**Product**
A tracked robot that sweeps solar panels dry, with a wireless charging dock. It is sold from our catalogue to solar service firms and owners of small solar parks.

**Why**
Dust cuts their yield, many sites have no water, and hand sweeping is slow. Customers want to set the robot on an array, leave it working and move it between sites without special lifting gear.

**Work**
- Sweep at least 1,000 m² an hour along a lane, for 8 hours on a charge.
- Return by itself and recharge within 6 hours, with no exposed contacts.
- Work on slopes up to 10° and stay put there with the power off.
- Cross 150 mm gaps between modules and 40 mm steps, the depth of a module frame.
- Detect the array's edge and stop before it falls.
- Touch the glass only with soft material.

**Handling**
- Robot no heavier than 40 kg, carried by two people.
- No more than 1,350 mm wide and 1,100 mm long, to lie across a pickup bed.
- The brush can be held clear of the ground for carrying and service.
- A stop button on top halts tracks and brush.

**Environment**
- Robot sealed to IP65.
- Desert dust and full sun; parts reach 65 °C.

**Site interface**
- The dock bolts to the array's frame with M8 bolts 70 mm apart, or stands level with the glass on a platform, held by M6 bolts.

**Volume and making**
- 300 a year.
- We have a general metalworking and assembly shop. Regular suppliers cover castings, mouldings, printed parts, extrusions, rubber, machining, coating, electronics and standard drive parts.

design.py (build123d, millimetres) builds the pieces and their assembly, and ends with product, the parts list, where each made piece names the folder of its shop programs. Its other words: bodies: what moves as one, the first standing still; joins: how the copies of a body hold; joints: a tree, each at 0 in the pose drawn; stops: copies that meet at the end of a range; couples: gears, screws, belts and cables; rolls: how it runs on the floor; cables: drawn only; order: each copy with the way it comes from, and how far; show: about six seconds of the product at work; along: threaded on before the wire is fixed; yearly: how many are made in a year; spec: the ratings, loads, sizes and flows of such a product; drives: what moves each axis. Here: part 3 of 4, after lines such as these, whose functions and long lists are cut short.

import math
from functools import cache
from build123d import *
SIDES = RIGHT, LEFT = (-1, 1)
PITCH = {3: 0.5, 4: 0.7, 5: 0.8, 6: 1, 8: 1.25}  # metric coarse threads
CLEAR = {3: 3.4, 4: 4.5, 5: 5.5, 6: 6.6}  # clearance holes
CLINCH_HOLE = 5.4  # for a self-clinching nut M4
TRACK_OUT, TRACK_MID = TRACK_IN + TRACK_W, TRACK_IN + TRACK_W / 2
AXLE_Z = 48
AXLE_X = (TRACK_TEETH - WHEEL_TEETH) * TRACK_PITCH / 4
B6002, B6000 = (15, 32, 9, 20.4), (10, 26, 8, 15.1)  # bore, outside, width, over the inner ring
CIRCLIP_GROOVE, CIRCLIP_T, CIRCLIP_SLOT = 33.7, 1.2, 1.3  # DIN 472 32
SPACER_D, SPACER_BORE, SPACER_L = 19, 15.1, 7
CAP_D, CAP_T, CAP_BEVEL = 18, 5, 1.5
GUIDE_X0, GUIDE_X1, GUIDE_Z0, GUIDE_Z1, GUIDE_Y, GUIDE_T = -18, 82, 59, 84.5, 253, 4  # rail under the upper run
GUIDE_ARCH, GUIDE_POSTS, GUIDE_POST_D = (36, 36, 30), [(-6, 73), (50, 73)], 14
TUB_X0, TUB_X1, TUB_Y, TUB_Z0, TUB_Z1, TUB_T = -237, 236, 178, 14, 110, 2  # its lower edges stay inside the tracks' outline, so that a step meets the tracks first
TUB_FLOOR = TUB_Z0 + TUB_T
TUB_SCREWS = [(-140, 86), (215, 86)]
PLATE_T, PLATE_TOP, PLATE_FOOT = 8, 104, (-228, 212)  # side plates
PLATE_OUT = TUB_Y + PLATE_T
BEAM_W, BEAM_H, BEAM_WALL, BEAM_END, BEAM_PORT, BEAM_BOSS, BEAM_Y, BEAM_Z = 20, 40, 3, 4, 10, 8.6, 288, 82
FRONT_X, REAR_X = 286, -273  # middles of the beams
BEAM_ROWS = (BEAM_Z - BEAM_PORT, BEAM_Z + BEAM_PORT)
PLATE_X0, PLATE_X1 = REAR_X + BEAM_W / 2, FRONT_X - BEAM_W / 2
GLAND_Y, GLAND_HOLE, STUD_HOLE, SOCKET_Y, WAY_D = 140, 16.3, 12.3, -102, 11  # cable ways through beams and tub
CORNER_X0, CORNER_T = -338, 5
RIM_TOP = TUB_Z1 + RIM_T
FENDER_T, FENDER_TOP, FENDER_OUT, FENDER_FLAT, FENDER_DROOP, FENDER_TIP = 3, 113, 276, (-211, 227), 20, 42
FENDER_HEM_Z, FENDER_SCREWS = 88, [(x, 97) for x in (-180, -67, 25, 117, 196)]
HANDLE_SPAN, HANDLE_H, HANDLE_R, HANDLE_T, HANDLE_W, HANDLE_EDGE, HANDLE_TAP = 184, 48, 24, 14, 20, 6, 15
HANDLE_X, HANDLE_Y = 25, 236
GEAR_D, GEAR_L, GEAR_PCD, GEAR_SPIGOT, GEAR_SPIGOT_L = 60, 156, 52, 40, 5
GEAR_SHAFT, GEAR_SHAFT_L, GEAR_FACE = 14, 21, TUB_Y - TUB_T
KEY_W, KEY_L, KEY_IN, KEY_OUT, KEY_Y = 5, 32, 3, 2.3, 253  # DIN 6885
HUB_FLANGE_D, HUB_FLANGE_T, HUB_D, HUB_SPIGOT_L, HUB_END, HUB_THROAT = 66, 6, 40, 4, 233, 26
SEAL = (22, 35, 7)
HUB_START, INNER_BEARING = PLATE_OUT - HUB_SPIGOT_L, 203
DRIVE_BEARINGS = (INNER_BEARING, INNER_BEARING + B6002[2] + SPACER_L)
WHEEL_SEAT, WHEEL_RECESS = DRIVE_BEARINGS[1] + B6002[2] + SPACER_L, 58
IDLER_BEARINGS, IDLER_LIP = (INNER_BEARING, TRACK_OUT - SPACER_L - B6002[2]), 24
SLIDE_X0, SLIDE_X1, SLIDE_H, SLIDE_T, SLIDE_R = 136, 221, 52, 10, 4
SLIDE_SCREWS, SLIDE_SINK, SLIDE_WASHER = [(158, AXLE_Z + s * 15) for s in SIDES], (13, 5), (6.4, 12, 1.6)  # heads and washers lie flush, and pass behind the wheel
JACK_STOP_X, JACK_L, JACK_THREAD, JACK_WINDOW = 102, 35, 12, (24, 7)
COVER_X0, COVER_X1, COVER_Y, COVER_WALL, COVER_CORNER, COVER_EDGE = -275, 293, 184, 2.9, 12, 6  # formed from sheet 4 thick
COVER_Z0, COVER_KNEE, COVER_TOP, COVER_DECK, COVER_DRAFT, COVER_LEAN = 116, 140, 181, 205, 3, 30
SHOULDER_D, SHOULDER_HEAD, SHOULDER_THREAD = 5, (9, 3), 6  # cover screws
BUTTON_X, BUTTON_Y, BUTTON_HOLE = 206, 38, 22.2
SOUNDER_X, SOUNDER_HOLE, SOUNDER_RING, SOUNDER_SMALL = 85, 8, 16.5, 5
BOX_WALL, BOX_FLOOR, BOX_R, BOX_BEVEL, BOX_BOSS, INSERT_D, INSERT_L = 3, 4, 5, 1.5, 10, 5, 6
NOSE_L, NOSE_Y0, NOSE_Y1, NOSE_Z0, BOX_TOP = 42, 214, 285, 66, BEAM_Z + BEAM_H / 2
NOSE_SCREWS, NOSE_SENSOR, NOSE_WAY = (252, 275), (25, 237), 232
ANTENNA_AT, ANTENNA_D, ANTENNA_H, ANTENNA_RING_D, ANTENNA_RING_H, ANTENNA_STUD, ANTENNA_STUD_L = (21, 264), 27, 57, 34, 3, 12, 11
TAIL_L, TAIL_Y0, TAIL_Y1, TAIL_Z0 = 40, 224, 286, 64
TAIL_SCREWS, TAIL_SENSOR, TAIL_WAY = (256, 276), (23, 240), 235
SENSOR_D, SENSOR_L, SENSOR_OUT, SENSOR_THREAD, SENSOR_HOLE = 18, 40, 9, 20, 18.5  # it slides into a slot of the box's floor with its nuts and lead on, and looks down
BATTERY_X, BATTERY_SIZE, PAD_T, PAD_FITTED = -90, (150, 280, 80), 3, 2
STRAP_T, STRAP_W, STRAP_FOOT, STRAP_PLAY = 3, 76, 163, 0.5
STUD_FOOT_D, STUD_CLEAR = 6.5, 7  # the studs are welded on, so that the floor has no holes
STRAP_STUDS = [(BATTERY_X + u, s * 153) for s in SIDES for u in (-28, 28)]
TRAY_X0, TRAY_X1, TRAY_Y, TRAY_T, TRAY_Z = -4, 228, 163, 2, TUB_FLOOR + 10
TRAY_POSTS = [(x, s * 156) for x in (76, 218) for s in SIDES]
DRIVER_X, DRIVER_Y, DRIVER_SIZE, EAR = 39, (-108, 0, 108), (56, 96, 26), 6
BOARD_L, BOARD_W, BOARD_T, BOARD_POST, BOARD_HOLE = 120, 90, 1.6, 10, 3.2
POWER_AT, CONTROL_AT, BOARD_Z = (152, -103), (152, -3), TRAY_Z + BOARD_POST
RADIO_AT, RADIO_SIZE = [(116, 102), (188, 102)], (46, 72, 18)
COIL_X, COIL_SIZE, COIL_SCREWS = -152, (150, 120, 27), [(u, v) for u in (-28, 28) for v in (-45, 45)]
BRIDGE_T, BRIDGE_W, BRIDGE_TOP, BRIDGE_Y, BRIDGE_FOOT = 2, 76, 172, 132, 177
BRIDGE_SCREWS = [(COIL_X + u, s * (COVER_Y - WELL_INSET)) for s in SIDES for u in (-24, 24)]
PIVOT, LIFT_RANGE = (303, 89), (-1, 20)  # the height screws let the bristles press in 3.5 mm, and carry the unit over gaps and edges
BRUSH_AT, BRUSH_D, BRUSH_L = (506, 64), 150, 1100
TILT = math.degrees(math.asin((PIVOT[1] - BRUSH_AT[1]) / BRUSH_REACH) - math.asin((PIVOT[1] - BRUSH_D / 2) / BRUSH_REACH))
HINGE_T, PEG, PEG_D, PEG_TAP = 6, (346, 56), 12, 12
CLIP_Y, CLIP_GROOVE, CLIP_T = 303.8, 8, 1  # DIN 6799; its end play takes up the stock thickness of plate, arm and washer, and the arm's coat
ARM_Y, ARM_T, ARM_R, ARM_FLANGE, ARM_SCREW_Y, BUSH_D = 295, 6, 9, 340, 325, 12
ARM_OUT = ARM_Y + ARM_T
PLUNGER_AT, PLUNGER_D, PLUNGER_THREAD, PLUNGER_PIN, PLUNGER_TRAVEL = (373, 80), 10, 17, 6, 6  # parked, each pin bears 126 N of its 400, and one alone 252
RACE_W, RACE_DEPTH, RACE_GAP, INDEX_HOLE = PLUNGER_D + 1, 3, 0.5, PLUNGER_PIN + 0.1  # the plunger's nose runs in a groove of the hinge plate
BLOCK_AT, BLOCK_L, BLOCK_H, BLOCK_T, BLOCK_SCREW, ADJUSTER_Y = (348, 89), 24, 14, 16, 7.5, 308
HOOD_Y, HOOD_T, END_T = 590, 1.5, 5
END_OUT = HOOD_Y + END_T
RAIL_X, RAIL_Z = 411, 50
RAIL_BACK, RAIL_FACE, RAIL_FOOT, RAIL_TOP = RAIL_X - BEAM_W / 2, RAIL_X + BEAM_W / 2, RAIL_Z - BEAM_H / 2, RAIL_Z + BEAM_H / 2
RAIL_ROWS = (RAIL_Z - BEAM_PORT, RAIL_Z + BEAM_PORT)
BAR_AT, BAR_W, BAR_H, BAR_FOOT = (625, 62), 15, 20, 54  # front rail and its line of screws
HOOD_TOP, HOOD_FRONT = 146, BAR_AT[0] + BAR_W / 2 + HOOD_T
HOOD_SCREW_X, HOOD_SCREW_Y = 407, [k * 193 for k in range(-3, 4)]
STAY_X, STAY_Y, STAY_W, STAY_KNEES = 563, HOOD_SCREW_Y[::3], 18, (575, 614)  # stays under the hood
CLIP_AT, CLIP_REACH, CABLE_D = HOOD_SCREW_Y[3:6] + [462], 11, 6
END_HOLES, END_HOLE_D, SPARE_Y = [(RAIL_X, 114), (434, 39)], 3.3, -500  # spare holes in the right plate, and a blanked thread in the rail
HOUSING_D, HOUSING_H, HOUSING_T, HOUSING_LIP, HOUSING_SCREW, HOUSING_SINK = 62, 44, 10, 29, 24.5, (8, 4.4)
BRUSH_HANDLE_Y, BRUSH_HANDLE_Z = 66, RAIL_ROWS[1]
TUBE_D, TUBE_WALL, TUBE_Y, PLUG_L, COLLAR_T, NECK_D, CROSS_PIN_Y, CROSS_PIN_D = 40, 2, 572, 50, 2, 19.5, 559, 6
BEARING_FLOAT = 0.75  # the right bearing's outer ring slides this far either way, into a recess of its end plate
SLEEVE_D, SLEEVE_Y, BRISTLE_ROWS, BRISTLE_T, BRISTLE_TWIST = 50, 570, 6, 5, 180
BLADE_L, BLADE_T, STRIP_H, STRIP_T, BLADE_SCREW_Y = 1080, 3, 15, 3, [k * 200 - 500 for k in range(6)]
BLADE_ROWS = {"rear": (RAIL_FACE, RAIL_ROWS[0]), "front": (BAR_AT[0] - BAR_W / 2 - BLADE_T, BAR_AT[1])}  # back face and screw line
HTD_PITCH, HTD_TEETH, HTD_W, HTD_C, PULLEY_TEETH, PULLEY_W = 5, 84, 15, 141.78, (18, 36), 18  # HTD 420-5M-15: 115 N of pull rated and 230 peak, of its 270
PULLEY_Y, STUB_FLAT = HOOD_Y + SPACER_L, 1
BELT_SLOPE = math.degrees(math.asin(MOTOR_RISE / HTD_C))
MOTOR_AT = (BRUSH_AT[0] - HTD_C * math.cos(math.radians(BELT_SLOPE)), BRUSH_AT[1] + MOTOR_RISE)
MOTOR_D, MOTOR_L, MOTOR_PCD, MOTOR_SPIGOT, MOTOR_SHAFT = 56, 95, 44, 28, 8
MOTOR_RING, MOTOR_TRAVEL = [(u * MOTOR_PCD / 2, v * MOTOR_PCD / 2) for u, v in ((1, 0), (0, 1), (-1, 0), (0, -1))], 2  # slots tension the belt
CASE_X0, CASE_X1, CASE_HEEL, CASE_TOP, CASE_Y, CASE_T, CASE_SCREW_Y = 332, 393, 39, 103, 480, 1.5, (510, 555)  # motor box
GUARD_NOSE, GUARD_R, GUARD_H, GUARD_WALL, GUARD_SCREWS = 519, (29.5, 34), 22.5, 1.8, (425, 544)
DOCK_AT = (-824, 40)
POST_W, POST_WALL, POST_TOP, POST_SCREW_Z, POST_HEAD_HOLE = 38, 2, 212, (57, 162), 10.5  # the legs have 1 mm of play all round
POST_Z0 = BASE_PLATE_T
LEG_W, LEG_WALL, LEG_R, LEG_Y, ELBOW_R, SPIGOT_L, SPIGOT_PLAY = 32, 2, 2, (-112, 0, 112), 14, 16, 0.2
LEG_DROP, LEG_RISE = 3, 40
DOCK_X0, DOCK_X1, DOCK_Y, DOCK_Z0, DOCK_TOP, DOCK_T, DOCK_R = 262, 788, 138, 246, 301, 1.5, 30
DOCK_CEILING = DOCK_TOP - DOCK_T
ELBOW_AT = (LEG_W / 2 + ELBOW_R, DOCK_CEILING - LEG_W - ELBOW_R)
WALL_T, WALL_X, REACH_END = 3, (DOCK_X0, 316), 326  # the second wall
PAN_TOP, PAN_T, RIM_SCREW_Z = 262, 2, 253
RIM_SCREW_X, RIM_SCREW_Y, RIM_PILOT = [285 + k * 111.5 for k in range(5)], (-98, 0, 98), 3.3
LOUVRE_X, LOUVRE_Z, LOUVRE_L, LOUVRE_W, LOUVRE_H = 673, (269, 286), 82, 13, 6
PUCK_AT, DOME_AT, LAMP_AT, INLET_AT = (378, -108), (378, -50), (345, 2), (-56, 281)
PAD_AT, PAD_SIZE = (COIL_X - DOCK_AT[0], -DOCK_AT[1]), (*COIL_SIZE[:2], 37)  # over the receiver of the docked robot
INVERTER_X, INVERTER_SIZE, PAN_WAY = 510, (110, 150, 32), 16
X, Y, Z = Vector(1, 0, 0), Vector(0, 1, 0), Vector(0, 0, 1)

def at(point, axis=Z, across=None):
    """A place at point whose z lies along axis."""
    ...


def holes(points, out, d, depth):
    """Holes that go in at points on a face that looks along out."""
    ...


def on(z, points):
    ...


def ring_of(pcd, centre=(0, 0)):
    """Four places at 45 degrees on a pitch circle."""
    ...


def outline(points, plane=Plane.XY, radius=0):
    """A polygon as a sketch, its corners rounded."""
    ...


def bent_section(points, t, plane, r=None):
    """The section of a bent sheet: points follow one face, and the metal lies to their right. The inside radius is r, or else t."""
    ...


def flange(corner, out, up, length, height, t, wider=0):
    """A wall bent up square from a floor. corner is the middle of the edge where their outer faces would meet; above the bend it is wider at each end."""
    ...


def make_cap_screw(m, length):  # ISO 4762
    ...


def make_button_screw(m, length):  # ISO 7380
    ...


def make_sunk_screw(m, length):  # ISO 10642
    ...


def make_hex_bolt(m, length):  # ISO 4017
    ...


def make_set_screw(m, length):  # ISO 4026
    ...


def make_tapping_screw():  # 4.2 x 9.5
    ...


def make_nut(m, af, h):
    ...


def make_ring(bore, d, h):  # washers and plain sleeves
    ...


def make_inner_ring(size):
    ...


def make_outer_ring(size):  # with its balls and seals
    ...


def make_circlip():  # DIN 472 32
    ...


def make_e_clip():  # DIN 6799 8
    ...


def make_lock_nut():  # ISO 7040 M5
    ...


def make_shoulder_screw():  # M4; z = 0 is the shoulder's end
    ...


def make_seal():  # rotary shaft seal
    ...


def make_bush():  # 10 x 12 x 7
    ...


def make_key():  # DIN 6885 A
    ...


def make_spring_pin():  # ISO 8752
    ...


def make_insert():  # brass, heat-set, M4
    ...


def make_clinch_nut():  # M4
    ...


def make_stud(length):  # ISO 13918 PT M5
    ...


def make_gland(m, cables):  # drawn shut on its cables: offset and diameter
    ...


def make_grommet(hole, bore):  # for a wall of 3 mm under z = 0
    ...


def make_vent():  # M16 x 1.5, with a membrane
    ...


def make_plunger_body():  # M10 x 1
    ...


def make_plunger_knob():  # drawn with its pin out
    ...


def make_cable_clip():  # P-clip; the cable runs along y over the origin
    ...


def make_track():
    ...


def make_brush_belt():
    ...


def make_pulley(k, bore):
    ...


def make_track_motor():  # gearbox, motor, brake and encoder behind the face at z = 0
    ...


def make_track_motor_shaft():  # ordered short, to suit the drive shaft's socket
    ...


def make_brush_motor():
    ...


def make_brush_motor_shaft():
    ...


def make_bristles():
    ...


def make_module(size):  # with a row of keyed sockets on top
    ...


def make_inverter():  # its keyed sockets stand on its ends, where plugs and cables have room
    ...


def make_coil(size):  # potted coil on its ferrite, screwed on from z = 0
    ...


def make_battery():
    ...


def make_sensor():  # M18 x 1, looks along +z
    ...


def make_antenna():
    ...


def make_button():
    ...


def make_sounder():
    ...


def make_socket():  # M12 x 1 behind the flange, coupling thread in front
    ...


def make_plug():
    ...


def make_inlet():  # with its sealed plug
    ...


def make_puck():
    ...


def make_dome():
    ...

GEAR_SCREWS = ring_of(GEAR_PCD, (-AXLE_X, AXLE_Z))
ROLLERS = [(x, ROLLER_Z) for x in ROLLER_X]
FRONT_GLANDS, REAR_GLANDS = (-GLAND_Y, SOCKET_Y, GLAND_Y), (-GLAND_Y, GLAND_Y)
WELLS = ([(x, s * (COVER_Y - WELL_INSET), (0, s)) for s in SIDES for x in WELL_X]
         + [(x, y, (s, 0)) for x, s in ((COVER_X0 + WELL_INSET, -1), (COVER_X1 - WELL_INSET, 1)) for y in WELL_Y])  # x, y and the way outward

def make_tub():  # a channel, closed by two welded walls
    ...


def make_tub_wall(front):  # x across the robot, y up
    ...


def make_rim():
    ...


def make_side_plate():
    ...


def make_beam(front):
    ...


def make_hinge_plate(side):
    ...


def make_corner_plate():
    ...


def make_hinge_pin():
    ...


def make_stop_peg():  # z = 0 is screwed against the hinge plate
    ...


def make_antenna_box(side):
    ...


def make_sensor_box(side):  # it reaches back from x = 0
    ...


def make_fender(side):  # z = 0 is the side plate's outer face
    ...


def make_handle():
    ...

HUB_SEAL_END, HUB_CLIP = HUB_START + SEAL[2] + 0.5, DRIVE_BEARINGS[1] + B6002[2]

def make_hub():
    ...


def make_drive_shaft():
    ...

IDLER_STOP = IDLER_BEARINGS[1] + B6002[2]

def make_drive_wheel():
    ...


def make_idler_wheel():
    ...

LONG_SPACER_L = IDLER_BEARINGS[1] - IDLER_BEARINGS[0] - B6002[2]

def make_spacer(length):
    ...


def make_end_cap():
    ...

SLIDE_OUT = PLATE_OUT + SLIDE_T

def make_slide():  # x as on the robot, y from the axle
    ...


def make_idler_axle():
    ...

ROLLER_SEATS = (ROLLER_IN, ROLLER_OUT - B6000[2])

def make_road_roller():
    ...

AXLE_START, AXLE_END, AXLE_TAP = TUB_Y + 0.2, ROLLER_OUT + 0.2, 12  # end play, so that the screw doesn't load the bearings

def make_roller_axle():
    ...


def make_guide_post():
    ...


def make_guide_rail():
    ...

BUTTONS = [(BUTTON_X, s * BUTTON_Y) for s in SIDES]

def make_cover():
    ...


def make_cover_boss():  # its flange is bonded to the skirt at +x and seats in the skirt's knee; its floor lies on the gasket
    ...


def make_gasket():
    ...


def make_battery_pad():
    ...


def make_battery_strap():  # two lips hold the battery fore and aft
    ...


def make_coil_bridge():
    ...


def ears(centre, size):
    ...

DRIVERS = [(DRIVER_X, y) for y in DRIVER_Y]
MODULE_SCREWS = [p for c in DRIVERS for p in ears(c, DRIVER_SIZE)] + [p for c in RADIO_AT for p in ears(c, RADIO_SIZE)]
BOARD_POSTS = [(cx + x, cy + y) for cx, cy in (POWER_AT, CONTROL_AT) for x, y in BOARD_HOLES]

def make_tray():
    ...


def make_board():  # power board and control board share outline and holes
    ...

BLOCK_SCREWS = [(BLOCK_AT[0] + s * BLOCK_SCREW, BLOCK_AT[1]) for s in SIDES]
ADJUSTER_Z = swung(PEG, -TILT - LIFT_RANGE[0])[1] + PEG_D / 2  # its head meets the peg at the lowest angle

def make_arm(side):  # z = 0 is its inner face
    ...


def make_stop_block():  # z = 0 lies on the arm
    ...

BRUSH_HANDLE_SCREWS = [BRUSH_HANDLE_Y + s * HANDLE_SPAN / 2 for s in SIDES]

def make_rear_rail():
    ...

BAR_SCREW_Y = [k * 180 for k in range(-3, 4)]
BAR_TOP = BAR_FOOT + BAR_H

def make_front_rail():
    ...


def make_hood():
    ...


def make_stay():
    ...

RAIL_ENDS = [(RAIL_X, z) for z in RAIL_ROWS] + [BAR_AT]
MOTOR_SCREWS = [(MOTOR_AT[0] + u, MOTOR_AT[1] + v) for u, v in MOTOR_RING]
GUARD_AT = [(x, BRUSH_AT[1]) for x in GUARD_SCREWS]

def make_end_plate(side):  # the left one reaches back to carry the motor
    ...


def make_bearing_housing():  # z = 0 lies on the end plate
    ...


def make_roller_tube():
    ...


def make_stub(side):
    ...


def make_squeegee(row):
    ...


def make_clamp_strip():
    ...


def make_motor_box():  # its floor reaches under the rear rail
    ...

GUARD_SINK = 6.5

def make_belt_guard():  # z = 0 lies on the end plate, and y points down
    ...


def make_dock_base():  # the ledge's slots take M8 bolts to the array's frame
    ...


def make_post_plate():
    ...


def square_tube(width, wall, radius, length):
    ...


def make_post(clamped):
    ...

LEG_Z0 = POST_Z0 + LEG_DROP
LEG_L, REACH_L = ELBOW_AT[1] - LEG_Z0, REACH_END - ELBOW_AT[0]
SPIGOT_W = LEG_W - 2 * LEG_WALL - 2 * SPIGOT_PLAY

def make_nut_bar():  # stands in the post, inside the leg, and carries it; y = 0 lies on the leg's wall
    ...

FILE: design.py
def leg_slots():
    """The slots for the clamp screws, whose lower ends stop the leg as it rises."""
    low, high = (CLEAR[6] - 6) / 2 - LEG_RISE, LEG_DROP
    with BuildSketch(Plane(origin=(0, LEG_W / 2, 0), x_dir=Z, z_dir=Y)) as slots:
        with Locations(*[(z - LEG_Z0 + (low + high) / 2, 0) for z in POST_SCREW_Z]):
            SlotCenterToCenter(high - low, CLEAR[6])
    return slots.sketch


def make_dock_leg():
    with BuildPart() as leg:
        add(square_tube(LEG_W, LEG_WALL, LEG_R, LEG_L))
        extrude(leg_slots(), amount=LEG_WALL, dir=-Y, mode=Mode.SUBTRACT)
    return leg.part


def make_dock_arm():
    return square_tube(LEG_W, LEG_WALL, LEG_R, REACH_L)


def elbow_plan(spigots):
    """About the bend's centre: the leg leaves along -y and the arm along +x."""
    mid = ELBOW_R + LEG_W / 2
    with BuildSketch() as plan:
        Circle(ELBOW_R + LEG_W)
        Circle(ELBOW_R, mode=Mode.SUBTRACT)
        Rectangle(3 * mid, 3 * mid, align=(Align.MAX, Align.MIN), mode=Mode.INTERSECT)
        if spigots:
            with Locations((-mid, -SPIGOT_L / 2), Location((SPIGOT_L / 2, mid), 90)):
                Rectangle(SPIGOT_W, SPIGOT_L)
    return plan.sketch


def make_elbow():  # a solid corner in place of a bend too tight for the tube
    with BuildPart() as elbow:
        extrude(elbow_plan(True), amount=SPIGOT_W / 2, both=True)
        extrude(elbow_plan(False), amount=LEG_W / 2, both=True)
    return elbow.part


def make_head_top():
    with BuildPart() as top:
        with BuildSketch() as plan:
            Polygon((DOCK_X0, -DOCK_Y), (DOCK_X1, -DOCK_Y), (DOCK_X1, DOCK_Y), (DOCK_X0, DOCK_Y), align=None)
            fillet(plan.vertices().group_by(Axis.X)[-1], DOCK_R)
        extrude(amount=DOCK_T)
        holes(on(DOCK_T, [PUCK_AT, DOME_AT]), Z, STUD_HOLE, DOCK_T)
        holes([(*LAMP_AT, DOCK_T)], Z, BUTTON_HOLE, DOCK_T)
    return top.part


def louvre():
    """The room under a louvre's hood, which opens toward -y."""
    with BuildPart() as wedge:
        extrude(outline([(-LOUVRE_W / 2, 0), (LOUVRE_W / 2, 0), (-LOUVRE_W / 2, LOUVRE_H)], Plane.YZ), amount=LOUVRE_L / 2, both=True)
        extrude(outline([(-LOUVRE_L / 2, 0), (LOUVRE_L / 2, 0), (LOUVRE_L / 2 - LOUVRE_H, LOUVRE_H), (LOUVRE_H - LOUVRE_L / 2, LOUVRE_H)], Plane.XZ), amount=LOUVRE_W, both=True, mode=Mode.INTERSECT)
    return wedge.part


RIM_SCREWS = [((x, s * DOCK_Y, RIM_SCREW_Z), s * Y) for s in SIDES for x in RIM_SCREW_X] + [((DOCK_X1, y, RIM_SCREW_Z), X) for y in RIM_SCREW_Y]


def make_head_band():
    line = [(DOCK_X0, DOCK_Y), (DOCK_X1, DOCK_Y), (DOCK_X1, -DOCK_Y), (DOCK_X0, -DOCK_Y)]
    places = [at((LOUVRE_X, s * DOCK_Y, z), s * Y, -s * X) for s in SIDES for z in LOUVRE_Z]
    with BuildPart() as band:
        extrude(bent_section(line, DOCK_T, Plane.XY.offset(DOCK_Z0), DOCK_R - DOCK_T), amount=DOCK_CEILING - DOCK_Z0, dir=Z)
        with Locations(*places):
            add(louvre())
        with Locations(*[p * Pos(0, 0, -DOCK_T) for p in places]):
            add(louvre(), mode=Mode.SUBTRACT)
        for point, out in RIM_SCREWS:
            holes([point], out, CLEAR[4], DOCK_T)
    return band.part


def make_head_wall():  # x across the dock, y up
    half = DOCK_Y - DOCK_T
    with BuildPart() as wall:
        with BuildSketch():
            Polygon((-half, PAN_TOP), (half, PAN_TOP), (half, DOCK_CEILING), (-half, DOCK_CEILING), align=None)
            with Locations(*[(y, DOCK_CEILING) for y in LEG_Y]):
                Rectangle(LEG_W + 0.3, 2 * LEG_W, mode=Mode.SUBTRACT)
        extrude(amount=WALL_T)
        holes([(*INLET_AT, WALL_T)], Z, GLAND_HOLE, WALL_T)
    return wall.part


PAD_SCREWS = [(PAD_AT[0] + u, PAD_AT[1] + v) for u, v in COIL_SCREWS]
INVERTER_SCREWS = ears((INVERTER_X, 0), INVERTER_SIZE)


def make_head_pan():  # its flanges point down, inside the band
    t, half, front, corner = PAN_T, DOCK_Y - DOCK_T, DOCK_X1 - DOCK_T, DOCK_R - DOCK_T
    x0, x1, drop = DOCK_X0 + 2 * t, front - 2 * t, PAN_TOP - DOCK_Z0
    with BuildPart() as pan:
        with BuildSketch(Plane.XY.offset(PAN_TOP - t)) as floor:
            Polygon((x0, 2 * t - half), (x1, 2 * t - half), (x1, half - 2 * t), (x0, half - 2 * t), align=None)
            fillet(floor.vertices().group_by(Axis.X)[-1], corner - 2 * t - 3)
        extrude(amount=t)
        for side in SIDES:
            add(flange(((x0 + front - corner) / 2, side * half, PAN_TOP), side * Y, -Z, front - corner - x0, drop, t))
        add(flange((front, 0, PAN_TOP), X, -Z, 2 * (half - corner), drop, t))
        add(flange((DOCK_X0, 0, PAN_TOP), -X, -Z, 2 * half - 4 * t, drop, t, t - 0.3))
        for point, out in RIM_SCREWS:
            holes([point], out, RIM_PILOT, DOCK_T + t)
        holes(on(PAN_TOP, PAD_SCREWS), Z, CLEAR[4], t)
        holes(on(PAN_TOP, INVERTER_SCREWS), Z, CLINCH_HOLE, t)
        holes([(*PAD_AT, PAN_TOP)], Z, PAN_WAY, t)
    return pan.part


# ================================================================ places
def flat(y):
    """For a flat piece drawn with x forward and y up; its thickness runs to the right."""
    return at((0, y, 0), -Y)

def outward(points, y, sides=SIDES):
    """At points (x, z), y from the middle and looking outward; the right side's places come first."""
    return [at((x, s * y, z), s * Y) for s in sides for x, z in points]


def inward(points, y, sides=SIDES):
    return [at((x, s * y, z), -s * Y) for s in sides for x, z in points]


def upright(z, points, way=Z):
    return [at((x, y, z), way) for x, y in points]


def along(places, *heights):
    """The places, each moved along its own z by each of the heights."""
    return [p * Pos(0, 0, h) for p in places for h in heights]


def on_head(places):
    return [HEAD * p for p in places]


def on_dock(places):
    return [DOCK * p for p in places]


HEAD = Pos(PIVOT[0], 0, PIVOT[1]) * Rot(0, -TILT, 0) * Pos(-PIVOT[0], 0, -PIVOT[1])
DOCK = Pos(*DOCK_AT)
DRIVES, IDLERS = outward([(-AXLE_X, AXLE_Z)], 0), outward([(AXLE_X, AXLE_Z)], 0)
ROAD, POSTS = outward(ROLLERS, 0), outward(GUIDE_POSTS, 0)
FRONT_FACE, REAR_FACE = FRONT_X + BEAM_W / 2, REAR_X - BEAM_W / 2
BOX_SCREWS = [at((x, s * y, BEAM_Z), way) for x, way, screws in ((FRONT_FACE, -X, NOSE_SCREWS), (REAR_FACE, X, TAIL_SCREWS)) for s in SIDES for y in screws]
GROMMETS = [at((x, y, BEAM_Z), way) for x, way, ys in ((FRONT_FACE, X, (-NOSE_WAY, NOSE_WAY)), (PLATE_X1, -X, FRONT_GLANDS), (REAR_FACE, -X, (-TAIL_WAY, TAIL_WAY)), (PLATE_X0, X, REAR_GLANDS)) for y in ys]
SENSORS = (upright(NOSE_Z0, [(FRONT_FACE + NOSE_SENSOR[0], s * NOSE_SENSOR[1]) for s in SIDES], -Z)
           + upright(TAIL_Z0, [(REAR_FACE - TAIL_SENSOR[0], s * TAIL_SENSOR[1]) for s in SIDES], -Z))
ANTENNAS = upright(BOX_TOP + ANTENNA_RING_H, [(FRONT_FACE + ANTENNA_AT[0], s * ANTENNA_AT[1]) for s in SIDES])
GLANDS, TAIL_GLANDS = [at((TUB_X1, y, BEAM_Z), X) for y in FRONT_GLANDS], [at((TUB_X0, y, BEAM_Z), -X) for y in REAR_GLANDS]
VENT = at((TUB_X0, 0, BEAM_Z), -X)
SOCKET = at((FRONT_FACE, SOCKET_Y, BEAM_Z), X)
JACKS = [at((JACK_STOP_X + 8.5, s * (PLATE_OUT + SLIDE_T / 2), AXLE_Z), -X, Z) for s in SIDES]
HANDLE_FEET = [(HANDLE_X + u * HANDLE_SPAN / 2, s * HANDLE_Y) for s in SIDES for u in SIDES]
TRAY_TOP = TRAY_Z + TRAY_T
PLUNGERS = on_head(outward([PLUNGER_AT], BEAM_Y + HINGE_T - RACE_DEPTH + RACE_GAP + PLUNGER_THREAD))
ADJUSTERS = on_head(upright(0, [(BLOCK_AT[0], s * ADJUSTER_Y) for s in SIDES], -Z))
ROLLER = HEAD * at((BRUSH_AT[0], 0, BRUSH_AT[1]), Y)
STUBS = on_head(outward([BRUSH_AT], 0))
HOUSINGS = on_head(outward([BRUSH_AT], END_OUT, [RIGHT]) + inward([BRUSH_AT], HOOD_Y, [LEFT]))
BRUSH_BEARINGS = along(HOUSINGS[:1], -BEARING_FLOAT) + HOUSINGS[1:]
MOTOR = HEAD * at((MOTOR_AT[0], HOOD_Y, MOTOR_AT[1]), Y)
BELT_Y = PULLEY_Y + PULLEY_W / 2
PULLEYS = [HEAD * flat(BELT_Y) * Pos(*p) for p in (MOTOR_AT, BRUSH_AT)]
BLADES = [HEAD * at((x, 0, z), X) for x, z in BLADE_ROWS.values()]
STRIPS = [BLADES[0] * Pos(0, 0, BLADE_T), BLADES[1] * Rot(0, 180, 0)]
HOOD_EDGE = RAIL_TOP + HOOD_T
LEGS = [DOCK * Pos(0, y, 0) * Rot(0, 0, 180 if y < 0 else 0) for y in LEG_Y]  # their slots look outward
WELL_FEET = upright(RIM_TOP, [w[:2] for w in WELLS])
PUCKS = on_dock(upright(DOCK_TOP, [PUCK_AT, DOME_AT]))
LAMP, INLET = DOCK * Pos(*LAMP_AT, DOCK_TOP), DOCK * at((DOCK_X0, *INLET_AT), -X)
PAD = DOCK * at((*PAD_AT, PAN_TOP - PAN_T), -Z)

if __name__ == "__main__":
    assembly = Compound(children=[
        Location() * make_tub(),  # Tub-1
        at((TUB_X1 - TUB_T, 0, 0), X) * make_tub_wall(True),  # Front wall-1
        at((TUB_X0, 0, 0), X) * make_tub_wall(False),  # Rear wall-1
        Pos(0, 0, TUB_Z1) * make_rim(),  # Rim-1
        *[flat(y) * make_side_plate() for y in (-TUB_Y, PLATE_OUT)],  # Side plate
        *[p * make_button_screw(5, 8) for p in inward(TUB_SCREWS, GEAR_FACE)],  # Tub screw
        *[p * make_gland(16, [(-1.8, 3), (1.8, 2.5)]) for p in GLANDS[::2]],  # Twin gland
        GLANDS[1] * make_gland(16, [(0, 7)]),  # Brush gland-1
        *[p * make_gland(16, [(0, 3)]) for p in TAIL_GLANDS],  # Rear gland
        VENT * make_vent(),  # Vent-1
        *[p * make_nut(16, 19, 2.8) for p in along([*GLANDS, VENT], -TUB_T - 2.8)],  # Gland nut
        *[p * make_nut(16, 19, 2.8) for p in along(TAIL_GLANDS, -TUB_T - 2.8)],  # Rear gland nut
        *[p * make_grommet(WAY_D, 8) for p in GROMMETS],  # Grommet
        Pos(FRONT_X, 0, BEAM_Z) * make_beam(True),  # Front beam-1
        Pos(REAR_X, 0, BEAM_Z) * Rot(0, 0, 180) * make_beam(False),  # Rear beam-1
        *[at((x, s * (TUB_Y + PLATE_T / 2), z), way) * make_button_screw(5, 30) for x, way in ((FRONT_FACE, X), (REAR_FACE, -X)) for s in SIDES for z in BEAM_ROWS],  # Beam screw
        flat(-BEAM_Y) * make_hinge_plate(RIGHT),  # Right hinge plate-1
        flat(BEAM_Y) * make_hinge_plate(LEFT),  # Left hinge plate-1
        *[p * make_sunk_screw(5, 16) for p in outward([(FRONT_X, z) for z in BEAM_ROWS], BEAM_Y + HINGE_T)],  # Hinge plate screw
        *[p * make_hinge_pin() for p in outward([PIVOT], BEAM_Y)],  # Hinge pin
        *[p * make_stop_peg() for p in outward([PEG], BEAM_Y + HINGE_T)],  # Stop peg
        *[p * make_sunk_screw(6, 16) for p in inward([PEG], BEAM_Y)],  # Peg screw
        *[p * make_corner_plate() for p in outward([(0, BEAM_Z)], BEAM_Y)],  # Corner plate
        *[p * make_sunk_screw(5, 16) for p in outward([(REAR_X, z) for z in BEAM_ROWS], BEAM_Y + CORNER_T)],  # Corner plate screw
        Pos(FRONT_FACE, 0, 0) * make_antenna_box(RIGHT),  # Right antenna box-1
        Pos(FRONT_FACE, 0, 0) * make_antenna_box(LEFT),  # Left antenna box-1
        Pos(REAR_FACE, 0, 0) * make_sensor_box(RIGHT),  # Right sensor box-1
        Pos(REAR_FACE, 0, 0) * make_sensor_box(LEFT),  # Left sensor box-1
        *[p * make_insert() for p in BOX_SCREWS],  # Box insert
        *[p * make_button_screw(4, 25) for p in along(BOX_SCREWS, BEAM_W)],  # Box screw
        *[p * make_sensor() for p in SENSORS],  # Edge sensor
        *[p * make_nut(SENSOR_D, 22, 3) for p in along(SENSORS, -BOX_FLOOR - 3, 0)],  # Sensor nut
        *[p * make_antenna() for p in ANTENNAS],  # RTK antenna
        *[p * make_nut(ANTENNA_STUD, 17, 3) for p in along(ANTENNAS, -ANTENNA_RING_H - BOX_FLOOR - 3)],  # Antenna nut
        SOCKET * make_socket(),  # Brush socket-1
        SOCKET * make_plug(),  # Brush plug-1
        flat(-PLATE_OUT) * make_fender(RIGHT),  # Right fender-1
        flat(PLATE_OUT) * make_fender(LEFT),  # Left fender-1
        *[p * make_button_screw(5, 10) for p in outward(FENDER_SCREWS, PLATE_OUT + FENDER_T)],  # Fender screw
        *[p * make_handle() for p in upright(FENDER_TOP, [(HANDLE_X, s * HANDLE_Y) for s in SIDES]) + [HEAD * at((RAIL_BACK, BRUSH_HANDLE_Y, BRUSH_HANDLE_Z), -X)]],  # Handle
        *[p * make_button_screw(6, 16) for p in upright(FENDER_TOP - FENDER_T, HANDLE_FEET, -Z)],  # Handle screw

        *[at((-AXLE_X, s * GEAR_FACE, AXLE_Z), s * Y, Z) * make_track_motor() for s in SIDES],  # Track motor
        *[p * make_track_motor_shaft() for p in along(DRIVES, GEAR_FACE)],  # Track motor shaft
        *[p * make_hub() for p in DRIVES],  # Hub
        *[p * make_button_screw(5, 25) for p in outward(GEAR_SCREWS, PLATE_OUT + HUB_FLANGE_T)],  # Hub screw
        *[p * make_seal() for p in along(DRIVES, HUB_SEAL_END - SEAL[2])],  # Shaft seal
        *[p * make_drive_shaft() for p in DRIVES],  # Drive shaft
        *[p * make_outer_ring(B6002) for p in along(DRIVES, *DRIVE_BEARINGS)],  # Hub bearing
        *[p * make_inner_ring(B6002) for p in along(DRIVES, *DRIVE_BEARINGS)],  # Hub bearing inner ring
        *[p * make_circlip() for p in along(DRIVES, HUB_CLIP)],  # Hub circlip
        *[p * make_spacer(SPACER_L) for p in along(DRIVES, DRIVE_BEARINGS[1] - SPACER_L, WHEEL_SEAT - SPACER_L) + along(IDLERS, SLIDE_OUT, IDLER_STOP) + along(STUBS[1:], HOOD_Y)],  # Short spacer
        *[p * at((B6002[0] / 2 - KEY_IN, 0, KEY_Y), X, Z) * make_key() for p in DRIVES],  # Wheel key
        *[p * make_drive_wheel() for p in DRIVES],  # Drive wheel
        *[p * make_end_cap() for p in along(DRIVES + IDLERS, TRACK_OUT)],  # End cap
        *[p * make_sunk_screw(6, 16) for p in along(DRIVES + IDLERS, TRACK_OUT + CAP_T)],  # Cap screw
        *[p * make_slide() for p in outward([(0, AXLE_Z)], PLATE_OUT)],  # Tensioner slide
        *[p * make_ring(*SLIDE_WASHER) for p in outward(SLIDE_SCREWS, SLIDE_OUT - SLIDE_SINK[1])],  # Slide washer
        *[p * make_button_screw(6, 14) for p in outward(SLIDE_SCREWS, SLIDE_OUT - SLIDE_SINK[1] + SLIDE_WASHER[2])],  # Slide screw
        *[p * make_cap_screw(6, 6) for p in outward([(JACK_STOP_X, AXLE_Z)], PLATE_OUT)],  # Jack abutment
        *[p * make_hex_bolt(5, JACK_L) for p in JACKS],  # Jack screw
        *[p * make_nut(5, 8, 2.5) for p in along(JACKS, JACK_STOP_X + 8.5 - SLIDE_X0)],  # Jack nut
        *[p * make_idler_axle() for p in IDLERS],  # Idler axle
        *[p * make_idler_wheel() for p in IDLERS],  # Idler wheel
        *[p * make_outer_ring(B6002) for p in along(IDLERS, *IDLER_BEARINGS)],  # Idler bearing
        *[p * make_inner_ring(B6002) for p in along(IDLERS, *IDLER_BEARINGS)],  # Idler bearing inner ring
        *[p * make_circlip() for p in along(IDLERS, INNER_BEARING - CIRCLIP_T)],  # Idler circlip
        *[p * make_spacer(LONG_SPACER_L) for p in along(IDLERS, INNER_BEARING + B6002[2])],  # Long spacer
        *[p * make_roller_axle() for p in ROAD],  # Roller axle
        *[p * make_button_screw(5, 12) for p in inward(ROLLERS, GEAR_FACE)],  # Axle screw
        *[p * make_road_roller() for p in ROAD],  # Road roller
        *[p * make_outer_ring(B6000) for p in along(ROAD, *ROLLER_SEATS)],  # Roller bearing
        *[p * make_inner_ring(B6000) for p in along(ROAD, *ROLLER_SEATS)],  # Roller bearing inner ring
        *[p * make_ring(5.3, 15, 1) for p in along(ROAD, AXLE_END)],  # Roller washer
        *[p * make_button_screw(5, 10) for p in along(ROAD, AXLE_END + 1)],  # Roller screw
        *[p * make_guide_post() for p in POSTS],  # Guide post
        *[p * make_button_screw(5, 20) for p in inward(GUIDE_POSTS, GEAR_FACE)],  # Post screw
        *[flat(y) * make_guide_rail() for y in (-GUIDE_Y, GUIDE_Y + GUIDE_T)],  # Guide rail
        *[p * make_button_screw(5, 12) for p in along(POSTS, GUIDE_Y + GUIDE_T)],  # Guide screw
        *[flat(s * TRACK_MID) * Pos(-AXLE_X, AXLE_Z) * make_track() for s in SIDES],  # Track belt

        *[p * make_stud(12) for p in upright(TUB_FLOOR, STRAP_STUDS)],  # Strap stud
        Pos(BATTERY_X, 0, TUB_FLOOR) * make_battery_pad(),  # Battery pad-1
        Pos(BATTERY_X, 0, TUB_FLOOR + PAD_FITTED) * make_battery(),  # Battery-1
        Pos(BATTERY_X, 0, 0) * make_battery_strap(),  # Battery strap-1
        *[p * make_ring(5.3, 10, 1) for p in upright(TUB_FLOOR + STRAP_T, STRAP_STUDS)],  # Strap washer
        *[p * make_lock_nut() for p in upright(TUB_FLOOR + STRAP_T + 1, STRAP_STUDS)],  # Strap nut
        *[p * make_stud(20) for p in upright(TUB_FLOOR, TRAY_POSTS)],  # Tray stud
        *[p * make_ring(STUD_CLEAR, 12, TRAY_Z - TUB_FLOOR) for p in upright(TUB_FLOOR, TRAY_POSTS)],  # Tray spacer
        Pos(0, 0, TRAY_Z) * make_tray(),  # Tray-1
        *[p * make_lock_nut() for p in upright(TRAY_TOP, TRAY_POSTS)],  # Tray nut
        *[p * make_clinch_nut() for p in upright(TRAY_Z, MODULE_SCREWS, -Z)],  # Module nut
        *[p * make_module(DRIVER_SIZE) for p in upright(TRAY_TOP, DRIVERS)],  # Motor driver
        Pos(*RADIO_AT[0], TRAY_TOP) * make_module(RADIO_SIZE),  # RTK receiver-1
        Pos(*RADIO_AT[1], TRAY_TOP) * make_module(RADIO_SIZE),  # Modem-1
        *[p * make_button_screw(4, 8) for p in upright(TRAY_TOP + 3, MODULE_SCREWS)],  # Module screw
        *[p * make_ring(3, 4.2, BOARD_POST) for p in upright(TRAY_Z, BOARD_POSTS)],  # Board standoff
        Pos(*POWER_AT, BOARD_Z) * make_board(),  # Power board-1
        Pos(*CONTROL_AT, BOARD_Z) * make_board(),  # Control board-1
        *[p * make_button_screw(3, 6) for p in upright(BOARD_Z + BOARD_T, BOARD_POSTS)],  # Board screw
        Pos(COIL_X, 0, 0) * make_coil_bridge(),  # Coil bridge-1
        *[p * make_button_screw(4, 6) for p in upright(RIM_TOP + BRIDGE_T, BRIDGE_SCREWS)],  # Bridge screw
        Pos(COIL_X, 0, BRIDGE_TOP) * make_coil(COIL_SIZE),  # Charge receiver-1
        *[Pos(COIL_X, 0, 0) * p * make_button_screw(4, 8) for p in upright(BRIDGE_TOP - BRIDGE_T, COIL_SCREWS, -Z)],  # Receiver screw
        Pos(0, 0, RIM_TOP) * make_gasket(),  # Gasket-1
        Location() * make_cover(),  # Cover-1
        *[at((x, y, COVER_Z0), Z, way) * make_cover_boss() for x, y, way in WELLS],  # Cover boss
        *[p * make_shoulder_screw() for p in WELL_FEET],  # Cover screw
        Pos(*BUTTONS[0], COVER_TOP) * make_button(),  # Stop button-1
        Pos(*BUTTONS[1], COVER_TOP) * make_button(),  # Start button-1
        *[p * make_nut(22, 25, 3) for p in upright(COVER_TOP - COVER_WALL - 3, BUTTONS) + along([LAMP], -DOCK_T - 3)],  # Button nut
        Pos(SOUNDER_X, 0, COVER_TOP - COVER_WALL) * make_sounder(),  # Sounder-1

        HEAD * flat(-ARM_Y) * make_arm(RIGHT),  # Right arm-1
        HEAD * flat(ARM_Y) * make_arm(LEFT),  # Left arm-1
        *[p * make_bush() for p in inward([PIVOT], ARM_Y)],  # Hinge bush
        *[p * make_ring(10.5, 20, 2) for p in outward([PIVOT], ARM_OUT)],  # Hinge washer
        *[p * make_e_clip() for p in outward([PIVOT], CLIP_Y)],  # Hinge clip
        *[p * make_stop_block() for p in on_head(outward([BLOCK_AT], ARM_OUT))],  # Stop block
        *[p * make_sunk_screw(4, 12) for p in on_head(inward(BLOCK_SCREWS, ARM_Y))],  # Block screw
        *[p * make_hex_bolt(6, 30) for p in along(ADJUSTERS, -ADJUSTER_Z - 4)],  # Height screw
        *[p * make_nut(6, 10, 3) for p in along(ADJUSTERS, BLOCK_H / 2 - BLOCK_AT[1])],  # Height nut
        *[p * make_plunger_body() for p in PLUNGERS],  # Plunger
        *[p * make_plunger_knob() for p in along(PLUNGERS, PLUNGER_TRAVEL)],  # Plunger knob
        *[p * make_nut(PLUNGER_D, 16, 5) for p in on_head(outward([PLUNGER_AT], ARM_OUT))],  # Plunger nut
        HEAD * Pos(RAIL_X, 0, RAIL_Z) * make_rear_rail(),  # Rear rail-1
        HEAD * Pos(BAR_AT[0], 0, 0) * make_front_rail(),  # Front rail-1
        *[HEAD * at((RAIL_BACK - ARM_T, s * ARM_SCREW_Y, z), -X) * make_cap_screw(5, 20) for s in SIDES for z in RAIL_ROWS],  # Arm screw
        *[HEAD * at((RAIL_FACE, y, BRUSH_HANDLE_Z), X) * make_button_screw(6, 30) for y in BRUSH_HANDLE_SCREWS],  # Brush handle screw
        HEAD * at((RAIL_BACK, SPARE_Y, RAIL_ROWS[1]), -X) * make_button_screw(5, 16),  # Blanking screw-1
        HEAD * flat(-HOOD_Y) * make_end_plate(RIGHT),  # Right end plate-1
        HEAD * flat(HOOD_Y) * make_end_plate(LEFT),  # Left end plate-1
        *[p * make_sunk_screw(5, 16) for p in on_head(outward(RAIL_ENDS, END_OUT))],  # End plate screw
        *[p * make_bearing_housing() for p in HOUSINGS],  # Bearing housing
        *[p * Pos(u * HOUSING_SCREW, 0, HOUSING_T - HOUSING_SINK[1]) * make_cap_screw(4, 10) for p in HOUSINGS for u in SIDES],  # Housing screw
        *[p * make_outer_ring(B6002) for p in BRUSH_BEARINGS],  # Brush bearing
        *[p * make_inner_ring(B6002) for p in BRUSH_BEARINGS],  # Brush bearing inner ring
        ROLLER * make_roller_tube(),  # Roller tube-1
        ROLLER * make_bristles(),  # Bristle sleeve-1
        STUBS[0] * make_stub(RIGHT),  # Idle stub-1
        STUBS[1] * make_stub(LEFT),  # Drive stub-1
        *[ROLLER * at((SLEEVE_D / 2, 0, s * CROSS_PIN_Y), X) * make_spring_pin() for s in SIDES],  # Spring pin
        MOTOR * make_brush_motor(),  # Brush motor-1
        MOTOR * make_brush_motor_shaft(),  # Brush motor shaft-1
        *[p * make_button_screw(4, 12) for p in on_head(outward(MOTOR_SCREWS, END_OUT, [LEFT]))],  # Motor screw
        PULLEYS[0] * make_pulley(0, MOTOR_SHAFT),  # Motor pulley-1
        PULLEYS[1] * make_pulley(1, B6002[0]),  # Roller pulley-1
        *[p * at((0, d / 2 - STUB_FLAT + 6, 0), Y) * make_set_screw(4, 6) for p, d in zip(PULLEYS, (MOTOR_SHAFT, B6002[0]))],  # Pulley screw
        PULLEYS[0] * Rot(0, 0, -BELT_SLOPE) * make_brush_belt(),  # Brush belt-1
        HEAD * at((0, END_OUT, BRUSH_AT[1]), Y) * make_belt_guard(),  # Belt guard-1
        *[p * make_button_screw(4, 20) for p in on_head(outward(GUARD_AT, END_OUT + GUARD_H - GUARD_SINK, [LEFT]))],  # Guard screw
        HEAD * make_motor_box(),  # Motor box-1
        *[p * make_button_screw(4, 6) for p in on_head(upright(RAIL_FOOT - CASE_T, [(HOOD_SCREW_X, y) for y in CASE_SCREW_Y], -Z))],  # Motor box screw
        BLADES[0] * make_squeegee("rear"),  # Rear squeegee-1
        BLADES[1] * make_squeegee("front"),  # Front squeegee-1
        *[p * make_clamp_strip() for p in STRIPS],  # Clamp strip
        *[p * Pos(y, 0, STRIP_T) * make_button_screw(4, 12) for p in STRIPS for y in BLADE_SCREW_Y],  # Strip screw
        *[HEAD * Pos(0, y, 0) * make_stay() for y in STAY_Y],  # Hood stay
        *[HEAD * at((STAY_X, y, HOOD_TOP - 2 * HOOD_T), -Z) * make_clinch_nut() for y in STAY_Y],  # Stay nut
        *[HEAD * Pos(BAR_AT[0], y, BAR_TOP + HOOD_T) * make_button_screw(4, 6) for y in STAY_Y],  # Stay screw
        HEAD * make_hood(),  # Hood-1
        *[p * make_button_screw(4, 6) for p in on_head(upright(HOOD_EDGE, [(HOOD_SCREW_X, y) for y in HOOD_SCREW_Y if y not in CLIP_AT]) + upright(HOOD_TOP, [(STAY_X, y) for y in STAY_Y]))],  # Hood screw
        *[HEAD * at((HOOD_FRONT, y, BAR_AT[1]), X) * make_button_screw(4, 8) for y in BAR_SCREW_Y],  # Hood front screw
        *[HEAD * Pos(HOOD_SCREW_X - CLIP_REACH, y, HOOD_EDGE) * make_cable_clip() for y in CLIP_AT],  # Cable clip
        *[HEAD * Pos(HOOD_SCREW_X, y, HOOD_EDGE + 1.6) * make_button_screw(4, 8) for y in CLIP_AT],  # Clip screw

        DOCK * make_dock_base(),  # Dock base-1
        DOCK * make_post_plate(),  # Post plate-1
        *[p * Pos(0, 0, POST_Z0) * make_post(True) for p in LEGS[::2]],  # Outer post
        LEGS[1] * Pos(0, 0, POST_Z0) * make_post(False),  # Middle post-1
        *[p * Pos(0, LEG_W / 2 - LEG_WALL, POST_Z0) * make_nut_bar() for p in LEGS[::2]],  # Nut bar
        *[p * at((0, LEG_W / 2, z), Y) * make_cap_screw(6, 25) for p in LEGS[::2] for z in POST_SCREW_Z],  # Post clamp screw
        *[p * Pos(0, 0, LEG_Z0) * make_dock_leg() for p in LEGS],  # Dock leg
        *[DOCK * flat(y) * Pos(*ELBOW_AT) * make_elbow() for y in LEG_Y],  # Dock elbow
        *[DOCK * at((ELBOW_AT[0], y, DOCK_CEILING - LEG_W / 2), X) * make_dock_arm() for y in LEG_Y],  # Dock arm
        DOCK * Pos(0, 0, DOCK_CEILING) * make_head_top(),  # Head top-1
        DOCK * make_head_band(),  # Head band-1
        *[DOCK * at((x, 0, 0), X) * make_head_wall() for x in WALL_X],  # Head wall
        DOCK * at((WALL_X[1], *INLET_AT), -X) * make_grommet(GLAND_HOLE, 10),  # Dock grommet-1
        DOCK * make_head_pan(),  # Head pan-1
        *[DOCK * at(p, way) * make_tapping_screw() for p, way in RIM_SCREWS],  # Pan screw
        PAD * make_coil(PAD_SIZE),  # Charge pad-1

        *[p * make_button_screw(4, 8) for p in on_dock(upright(PAN_TOP, PAD_SCREWS))],  # Pad screw
        DOCK * Pos(INVERTER_X, 0, PAN_TOP) * make_inverter(),  # Charge inverter-1
        *[p * make_clinch_nut() for p in on_dock(upright(PAN_TOP - PAN_T, INVERTER_SCREWS, -Z))],  # Inverter nut
        *[p * make_button_screw(4, 8) for p in on_dock(upright(PAN_TOP + 3, INVERTER_SCREWS))],  # Inverter screw
        PUCKS[0] * make_puck(),  # Link antenna-1
        PUCKS[1] * make_dome(),  # Base antenna-1
        *[p * make_nut(12, 17, 3) for p in along(PUCKS, -DOCK_T - 3)],  # Puck nut
        LAMP * make_button(),  # Dock button-1
        INLET * make_inlet(),  # Dock inlet-1
        INLET * Pos(0, 0, -WALL_T - 2.8) * make_nut(16, 19, 2.8),  # Inlet nut-1
    ])


# ================================================================ the product
def made(material, finish, **words):
    return {"material": material, "finish": finish, **words}


def unit(name, material, finish, grams, *threads, **words):
    return {"bought": name, "material": material, "finish": finish, "grams": grams, **({"threads": list(threads)} if threads else {}), **words}


def thread(male, d, pitch, z0, z1, x=0, y=0):
    return {"male": male, "d": d, "pitch": pitch, "from": [x, y, z0], "to": [x, y, z1]}


def each(name, count=1, side=RIGHT):
    """The first count copies of a piece; for the left side, the next count."""
    return [f"{name}-{k + 1 + count * (side == LEFT)}" for k in range(count)]


def one(name, side):
    return each(name, 1, side)[0]


def all_of(counts):
    return [copy for name, count in counts.items() for copy in each(name, count)]


def put(copies, way=None, travel=30):
    step = {"put": [copies] if isinstance(copies, str) else copies}
    return step if way is None else {**step, "from": list(way), "travel": travel}


def fit(name, steps, way, travel):
    """A group that is built aside and then put on."""
    return [{"group": name, "steps": steps}, put("@" + name, way, travel)]


def bearing(name, k):
    return [f"{name}-{k}", f"{name} inner ring-{k}"]


SHEET, PLATE, PROFILE, STAINLESS, STEEL = "aluminium 5052-H32", "aluminium 6061-T6", "aluminium 6063-T6", "stainless steel 303", "mild steel S235"
WHITE, IVORY, BLUE, GREY, SILVER, BRIGHT = "#e4ebe4 paint", "#e2e8e6 plastic", "#2c62b8 paint", "#7d8783 paint", "aluminium", "stainless steel"
BLACK = "black anodised"
MADE = {
    "Tub": made(SHEET, SILVER), "Front wall": made(SHEET, SILVER), "Rear wall": made(SHEET, SILVER), "Rim": made(SHEET, SILVER), "Side plate": made(PLATE, BLACK), "Front beam": made(PROFILE, SILVER), "Rear beam": made(PROFILE, SILVER),
    "Right hinge plate": made(PLATE, SILVER), "Left hinge plate": made(PLATE, SILVER), "Hinge pin": made(STAINLESS, BRIGHT), "Corner plate": made(PLATE, SILVER),
    "Right antenna box": made("PA12", IVORY), "Left antenna box": made("PA12", IVORY), "Right sensor box": made("PA12", IVORY), "Left sensor box": made("PA12", IVORY),
    "Right fender": made(SHEET, BLUE), "Left fender": made(SHEET, BLUE), "Handle": made(PROFILE, SILVER),
    "Hub": made(PLATE, SILVER), "Drive shaft": made(STAINLESS, BRIGHT), "Short spacer": made(STAINLESS, BRIGHT), "Long spacer": made(STAINLESS, BRIGHT),
    "Drive wheel": made(PLATE, BLACK), "Idler wheel": made(PLATE, BLACK), "End cap": made(PLATE, SILVER),
    "Tensioner slide": made(PLATE, BLACK), "Idler axle": made(STAINLESS, BRIGHT), "Roller axle": made(STAINLESS, BRIGHT), "Road roller": made(PLATE, BLACK),
    "Guide post": made(PLATE, SILVER), "Guide rail": made(PLATE, SILVER),
    "Battery pad": made("foam", "black rubber"), "Battery strap": made(SHEET, SILVER), "Tray": made(SHEET, SILVER), "Coil bridge": made(SHEET, SILVER),
    "Power board": made("FR4", "green plastic"), "Control board": made("FR4", "green plastic"),
    "Gasket": made("foam", "black rubber"), "Cover": made("ASA", IVORY), "Cover boss": made("ASA", IVORY),
    "Right arm": made(SHEET, GREY, threads=[thread(False, PLUNGER_D, 1, 0, ARM_T, *PLUNGER_AT)]), "Left arm": made(SHEET, GREY, threads=[thread(False, PLUNGER_D, 1, 0, -ARM_T, *PLUNGER_AT)]),
    "Stop block": made(PLATE, SILVER, threads=[{"male": False, "d": 6, "pitch": PITCH[6], "from": [0, -BLOCK_H / 2, ADJUSTER_Y - ARM_OUT], "to": [0, BLOCK_H / 2, ADJUSTER_Y - ARM_OUT]}]), "Rear rail": made(PROFILE, SILVER), "Front rail": made(PROFILE, SILVER),
    "Right end plate": made(PLATE, GREY), "Left end plate": made(PLATE, GREY), "Bearing housing": made(PLATE, SILVER),
    "Roller tube": made(PROFILE, SILVER), "Idle stub": made(STAINLESS, BRIGHT), "Drive stub": made(STAINLESS, BRIGHT),
    "Belt guard": made("PA12", "white plastic"), "Motor box": made(SHEET, WHITE), "Rear squeegee": made("rubber EPDM", "black rubber"), "Front squeegee": made("rubber EPDM", "black rubber"),
    "Clamp strip": made(PROFILE, SILVER), "Hood stay": made(SHEET, SILVER), "Hood": made(SHEET, WHITE),
    "Dock base": made(STEEL, WHITE), "Post plate": made(STEEL, WHITE), "Outer post": made(STEEL, WHITE), "Middle post": made(STEEL, WHITE), "Nut bar": made(PLATE, SILVER),
    "Dock leg": made(PROFILE, WHITE), "Dock elbow": made(PLATE, WHITE), "Dock arm": made(PROFILE, WHITE),
    "Head top": made(SHEET, WHITE), "Head band": made(SHEET, WHITE), "Head wall": made(SHEET, WHITE), "Head pan": made(SHEET, WHITE),
    "Stop peg": made(STAINLESS, BRIGHT),
}
# Screws and nuts are stainless. Screws in tapped metal are set with medium thread locker, which also seals those that pass the tub's wall;
# the cover's screws have a nylon patch instead, as the locker would craze ASA. The bearings are sealed (2RS), and have C3 play.
STANDARD = {
    "ISO7380 M3x6": ["Board screw"], "ISO7380 M4x6": ["Bridge screw", "Motor box screw", "Stay screw", "Hood screw"],
    "ISO7380 M4x8": ["Module screw", "Receiver screw", "Hood front screw", "Clip screw", "Pad screw", "Inverter screw"], "ISO7380 M4x12": ["Strip screw", "Motor screw"],
    "ISO7380 M4x20": ["Guard screw"], "ISO7380 M4x25": ["Box screw"], "ISO7380 M5x8": ["Tub screw"], "ISO7380 M5x16": ["Blanking screw"], "ISO7380 M5x10": ["Roller screw", "Fender screw"],
    "ISO7380 M5x12": ["Axle screw", "Guide screw"], "ISO7380 M5x20": ["Post screw"], "ISO7380 M5x25": ["Hub screw"], "ISO7380 M5x30": ["Beam screw"],
    "ISO7380 M6x14": ["Slide screw"], "ISO7380 M6x16": ["Handle screw"], "ISO7380 M6x30": ["Brush handle screw"],
    "ISO4762 M4x10": ["Housing screw"], "ISO4762 M5x20": ["Arm screw"], "ISO4762 M6x6": ["Jack abutment"], "ISO4762 M6x25": ["Post clamp screw"],
    "ISO10642 M4x12": ["Block screw"], "ISO10642 M5x16": ["Hinge plate screw", "Corner plate screw", "End plate screw"], "ISO10642 M6x16": ["Cap screw", "Peg screw"],
    "ISO4017 M5x35": ["Jack screw"], "ISO4017 M6x30": ["Height screw"], "ISO4026 M4x6": ["Pulley screw"], "TAPPING 4.2x9.5": ["Pan screw"],
    "ISO4035 M5": ["Jack nut"], "ISO7040 M5": ["Strap nut", "Tray nut"], "ISO4035 M6": ["Height nut"], "ISO4035 M10x1": ["Plunger nut"], "ISO7089 M10": ["Hinge washer"], "DIN6799 8": ["Hinge clip"],
    "CLINCH M4": ["Stay nut", "Module nut", "Inverter nut"], "STANDOFF M3x10": ["Board standoff"], "ISO7089 M5": ["Strap washer"], "ISO7089 M6": ["Slide washer"],
    "BEARING 6002": [f"{use} bearing{ring}" for use in ("Hub", "Idler", "Brush") for ring in ("", " inner ring")], "BEARING 6000": ["Roller bearing", "Roller bearing inner ring"],
}
# The motors are wound to reach 3000 r/min at 20 V, so that they hold their speed as the battery runs down.
TRACK_MOTOR = "brushless planetary gear motor 60 mm, 24 V 60 W, 40:1, with spring brake, Hall sensors and encoder"
BRUSH_MOTOR = "brushless planetary gear motor 56 mm, 24 V 120 W, 5:1, with Hall sensors, IP65"
PLUNGER = "stainless index plunger M10x1, pin 6, travel 6, with rest position"
CIRCLIP = unit("bore circlip DIN 472 32 x 1.2, groove 33.7 x 1.3, stainless", "spring steel", BRIGHT, 2.2, flexible=True)
BUTTON = unit("stainless push button switch 22 mm, momentary, 24 V 5 A, with plug-in socket, IP65", "stainless steel 304", BRIGHT, 28, thread(True, 22, 1, 0, -16))
GLAND_NUT = unit("lock nut M16 x 1.5", "brass", "chrome", 3, thread(False, 16, 1.5, 0, 2.8))
STUD_NUT = unit("lock nut M12 x 1", "brass", "chrome", 3, thread(False, 12, 1, 0, 3))
COIL_THREADS = [thread(False, 4, PITCH[4], 0, 9, *p) for p in COIL_SCREWS]
PULLEY_THREADS = [{"male": False, "d": 4, "pitch": PITCH[4], "from": [0, round(n * HTD_PITCH / (2 * math.pi) - 0.57, 1), 0], "to": [0, d / 2, 0]} for n, d in zip(PULLEY_TEETH, (MOTOR_SHAFT, B6002[0]))]
BOUGHT = {
    "Track motor": unit(TRACK_MOTOR, "steel", "black paint", 1450, *[thread(False, 5, PITCH[5], 0, -12, *p) for p in ring_of(GEAR_PCD)]),
    "Track motor shaft": unit(TRACK_MOTOR, "steel", "steel", 50),
    "Brush motor": unit(BRUSH_MOTOR, "steel", "black paint", 980, *[thread(False, 4, PITCH[4], 0, -10, *p) for p in MOTOR_RING]),
    "Brush motor shaft": unit(BRUSH_MOTOR, "steel", "steel", 11),
    "Track belt": unit("timing belt ISO 5296 420H, 75 wide, with guide rib and soft tread cut into cross lugs 4 high", "rubber", "black rubber", 800, flexible=True),
    "Brush belt": unit("timing belt HTD 420-5M-15", "rubber", "black rubber", 22, flexible=True),
    "Motor pulley": unit("timing pulley HTD 5M, 18 teeth, 15 mm belt, flanged, bore 8", "aluminium", SILVER, 25, PULLEY_THREADS[0]),
    "Roller pulley": unit("timing pulley HTD 5M, 36 teeth, 15 mm belt, without flanges, bore 15", "aluminium", SILVER, 102, PULLEY_THREADS[1]),
    "Bristle sleeve": unit("spiral roller brush sleeve 150 x 1100, bore 40, nylon bristles, with a pin hole at one end and an open slot at the other", "nylon", "#23282a plastic", 1200),
    "Spring pin": unit("spring pin ISO 8752 6 x 50", "stainless steel", BRIGHT, 7),
    "Shaft seal": unit("rotary shaft seal 22 x 35 x 7, type A, nbr", "rubber NBR", "black rubber", 7),
    "Hub circlip": CIRCLIP, "Idler circlip": CIRCLIP,
    "Wheel key": unit("parallel key DIN6885 A 5 x 5 x 32, stainless", "stainless steel 316", BRIGHT, 6.1),
    "Roller washer": unit("large or penny washer ISO7093 M5, 15 x 1", "stainless steel", BRIGHT, 1.2),
    "Hinge bush": unit("flanged plain bush 10 x 12 x 7, flange 18, plastic", "PA6", "dark grey plastic", 0.56),
    "Box insert": {"bought": "INSERT M4x6", "finish": "brass"},
    "Cover screw": unit("stainless step screw M4 x 6, shoulder 5 x 5, with nylon sealing patch", "stainless steel", BRIGHT, 2.6, thread(True, 4, PITCH[4], -1, -SHOULDER_THREAD)),
    "Tray spacer": unit("aluminium round spacer 7 x 12, 10 long, plain", "aluminium", SILVER, 2),
    "Strap stud": unit("weld stud ISO 13918 PT M5 x 12, AlMg3", "aluminium", SILVER, 0.7, thread(True, 5, PITCH[5], 1.5, 12)),
    "Tray stud": unit("weld stud ISO 13918 PT M5 x 20, AlMg3", "aluminium", SILVER, 1.1, thread(True, 5, PITCH[5], 1.5, 20)),
    "Plunger": unit(PLUNGER, "stainless steel", BRIGHT, 10, thread(True, PLUNGER_D, 1, -1, -PLUNGER_THREAD)), "Plunger knob": unit(PLUNGER, "steel", "black plastic", 10),
    "Twin gland": unit("cable gland M16 x 1.5 with a slit two-hole seal, IP68", "brass", "chrome", 22, thread(True, 16, 1.5, 0, -6)),
    "Brush gland": unit("cable gland M16 x 1.5, IP68", "brass", "chrome", 22, thread(True, 16, 1.5, 0, -6)),
    "Rear gland": unit("cable gland M16 x 1.5 with a slit reducing seal for cables of 2 to 6 mm, IP68", "brass", "chrome", 22, thread(True, 16, 1.5, 0, -6)), "Rear gland nut": GLAND_NUT,
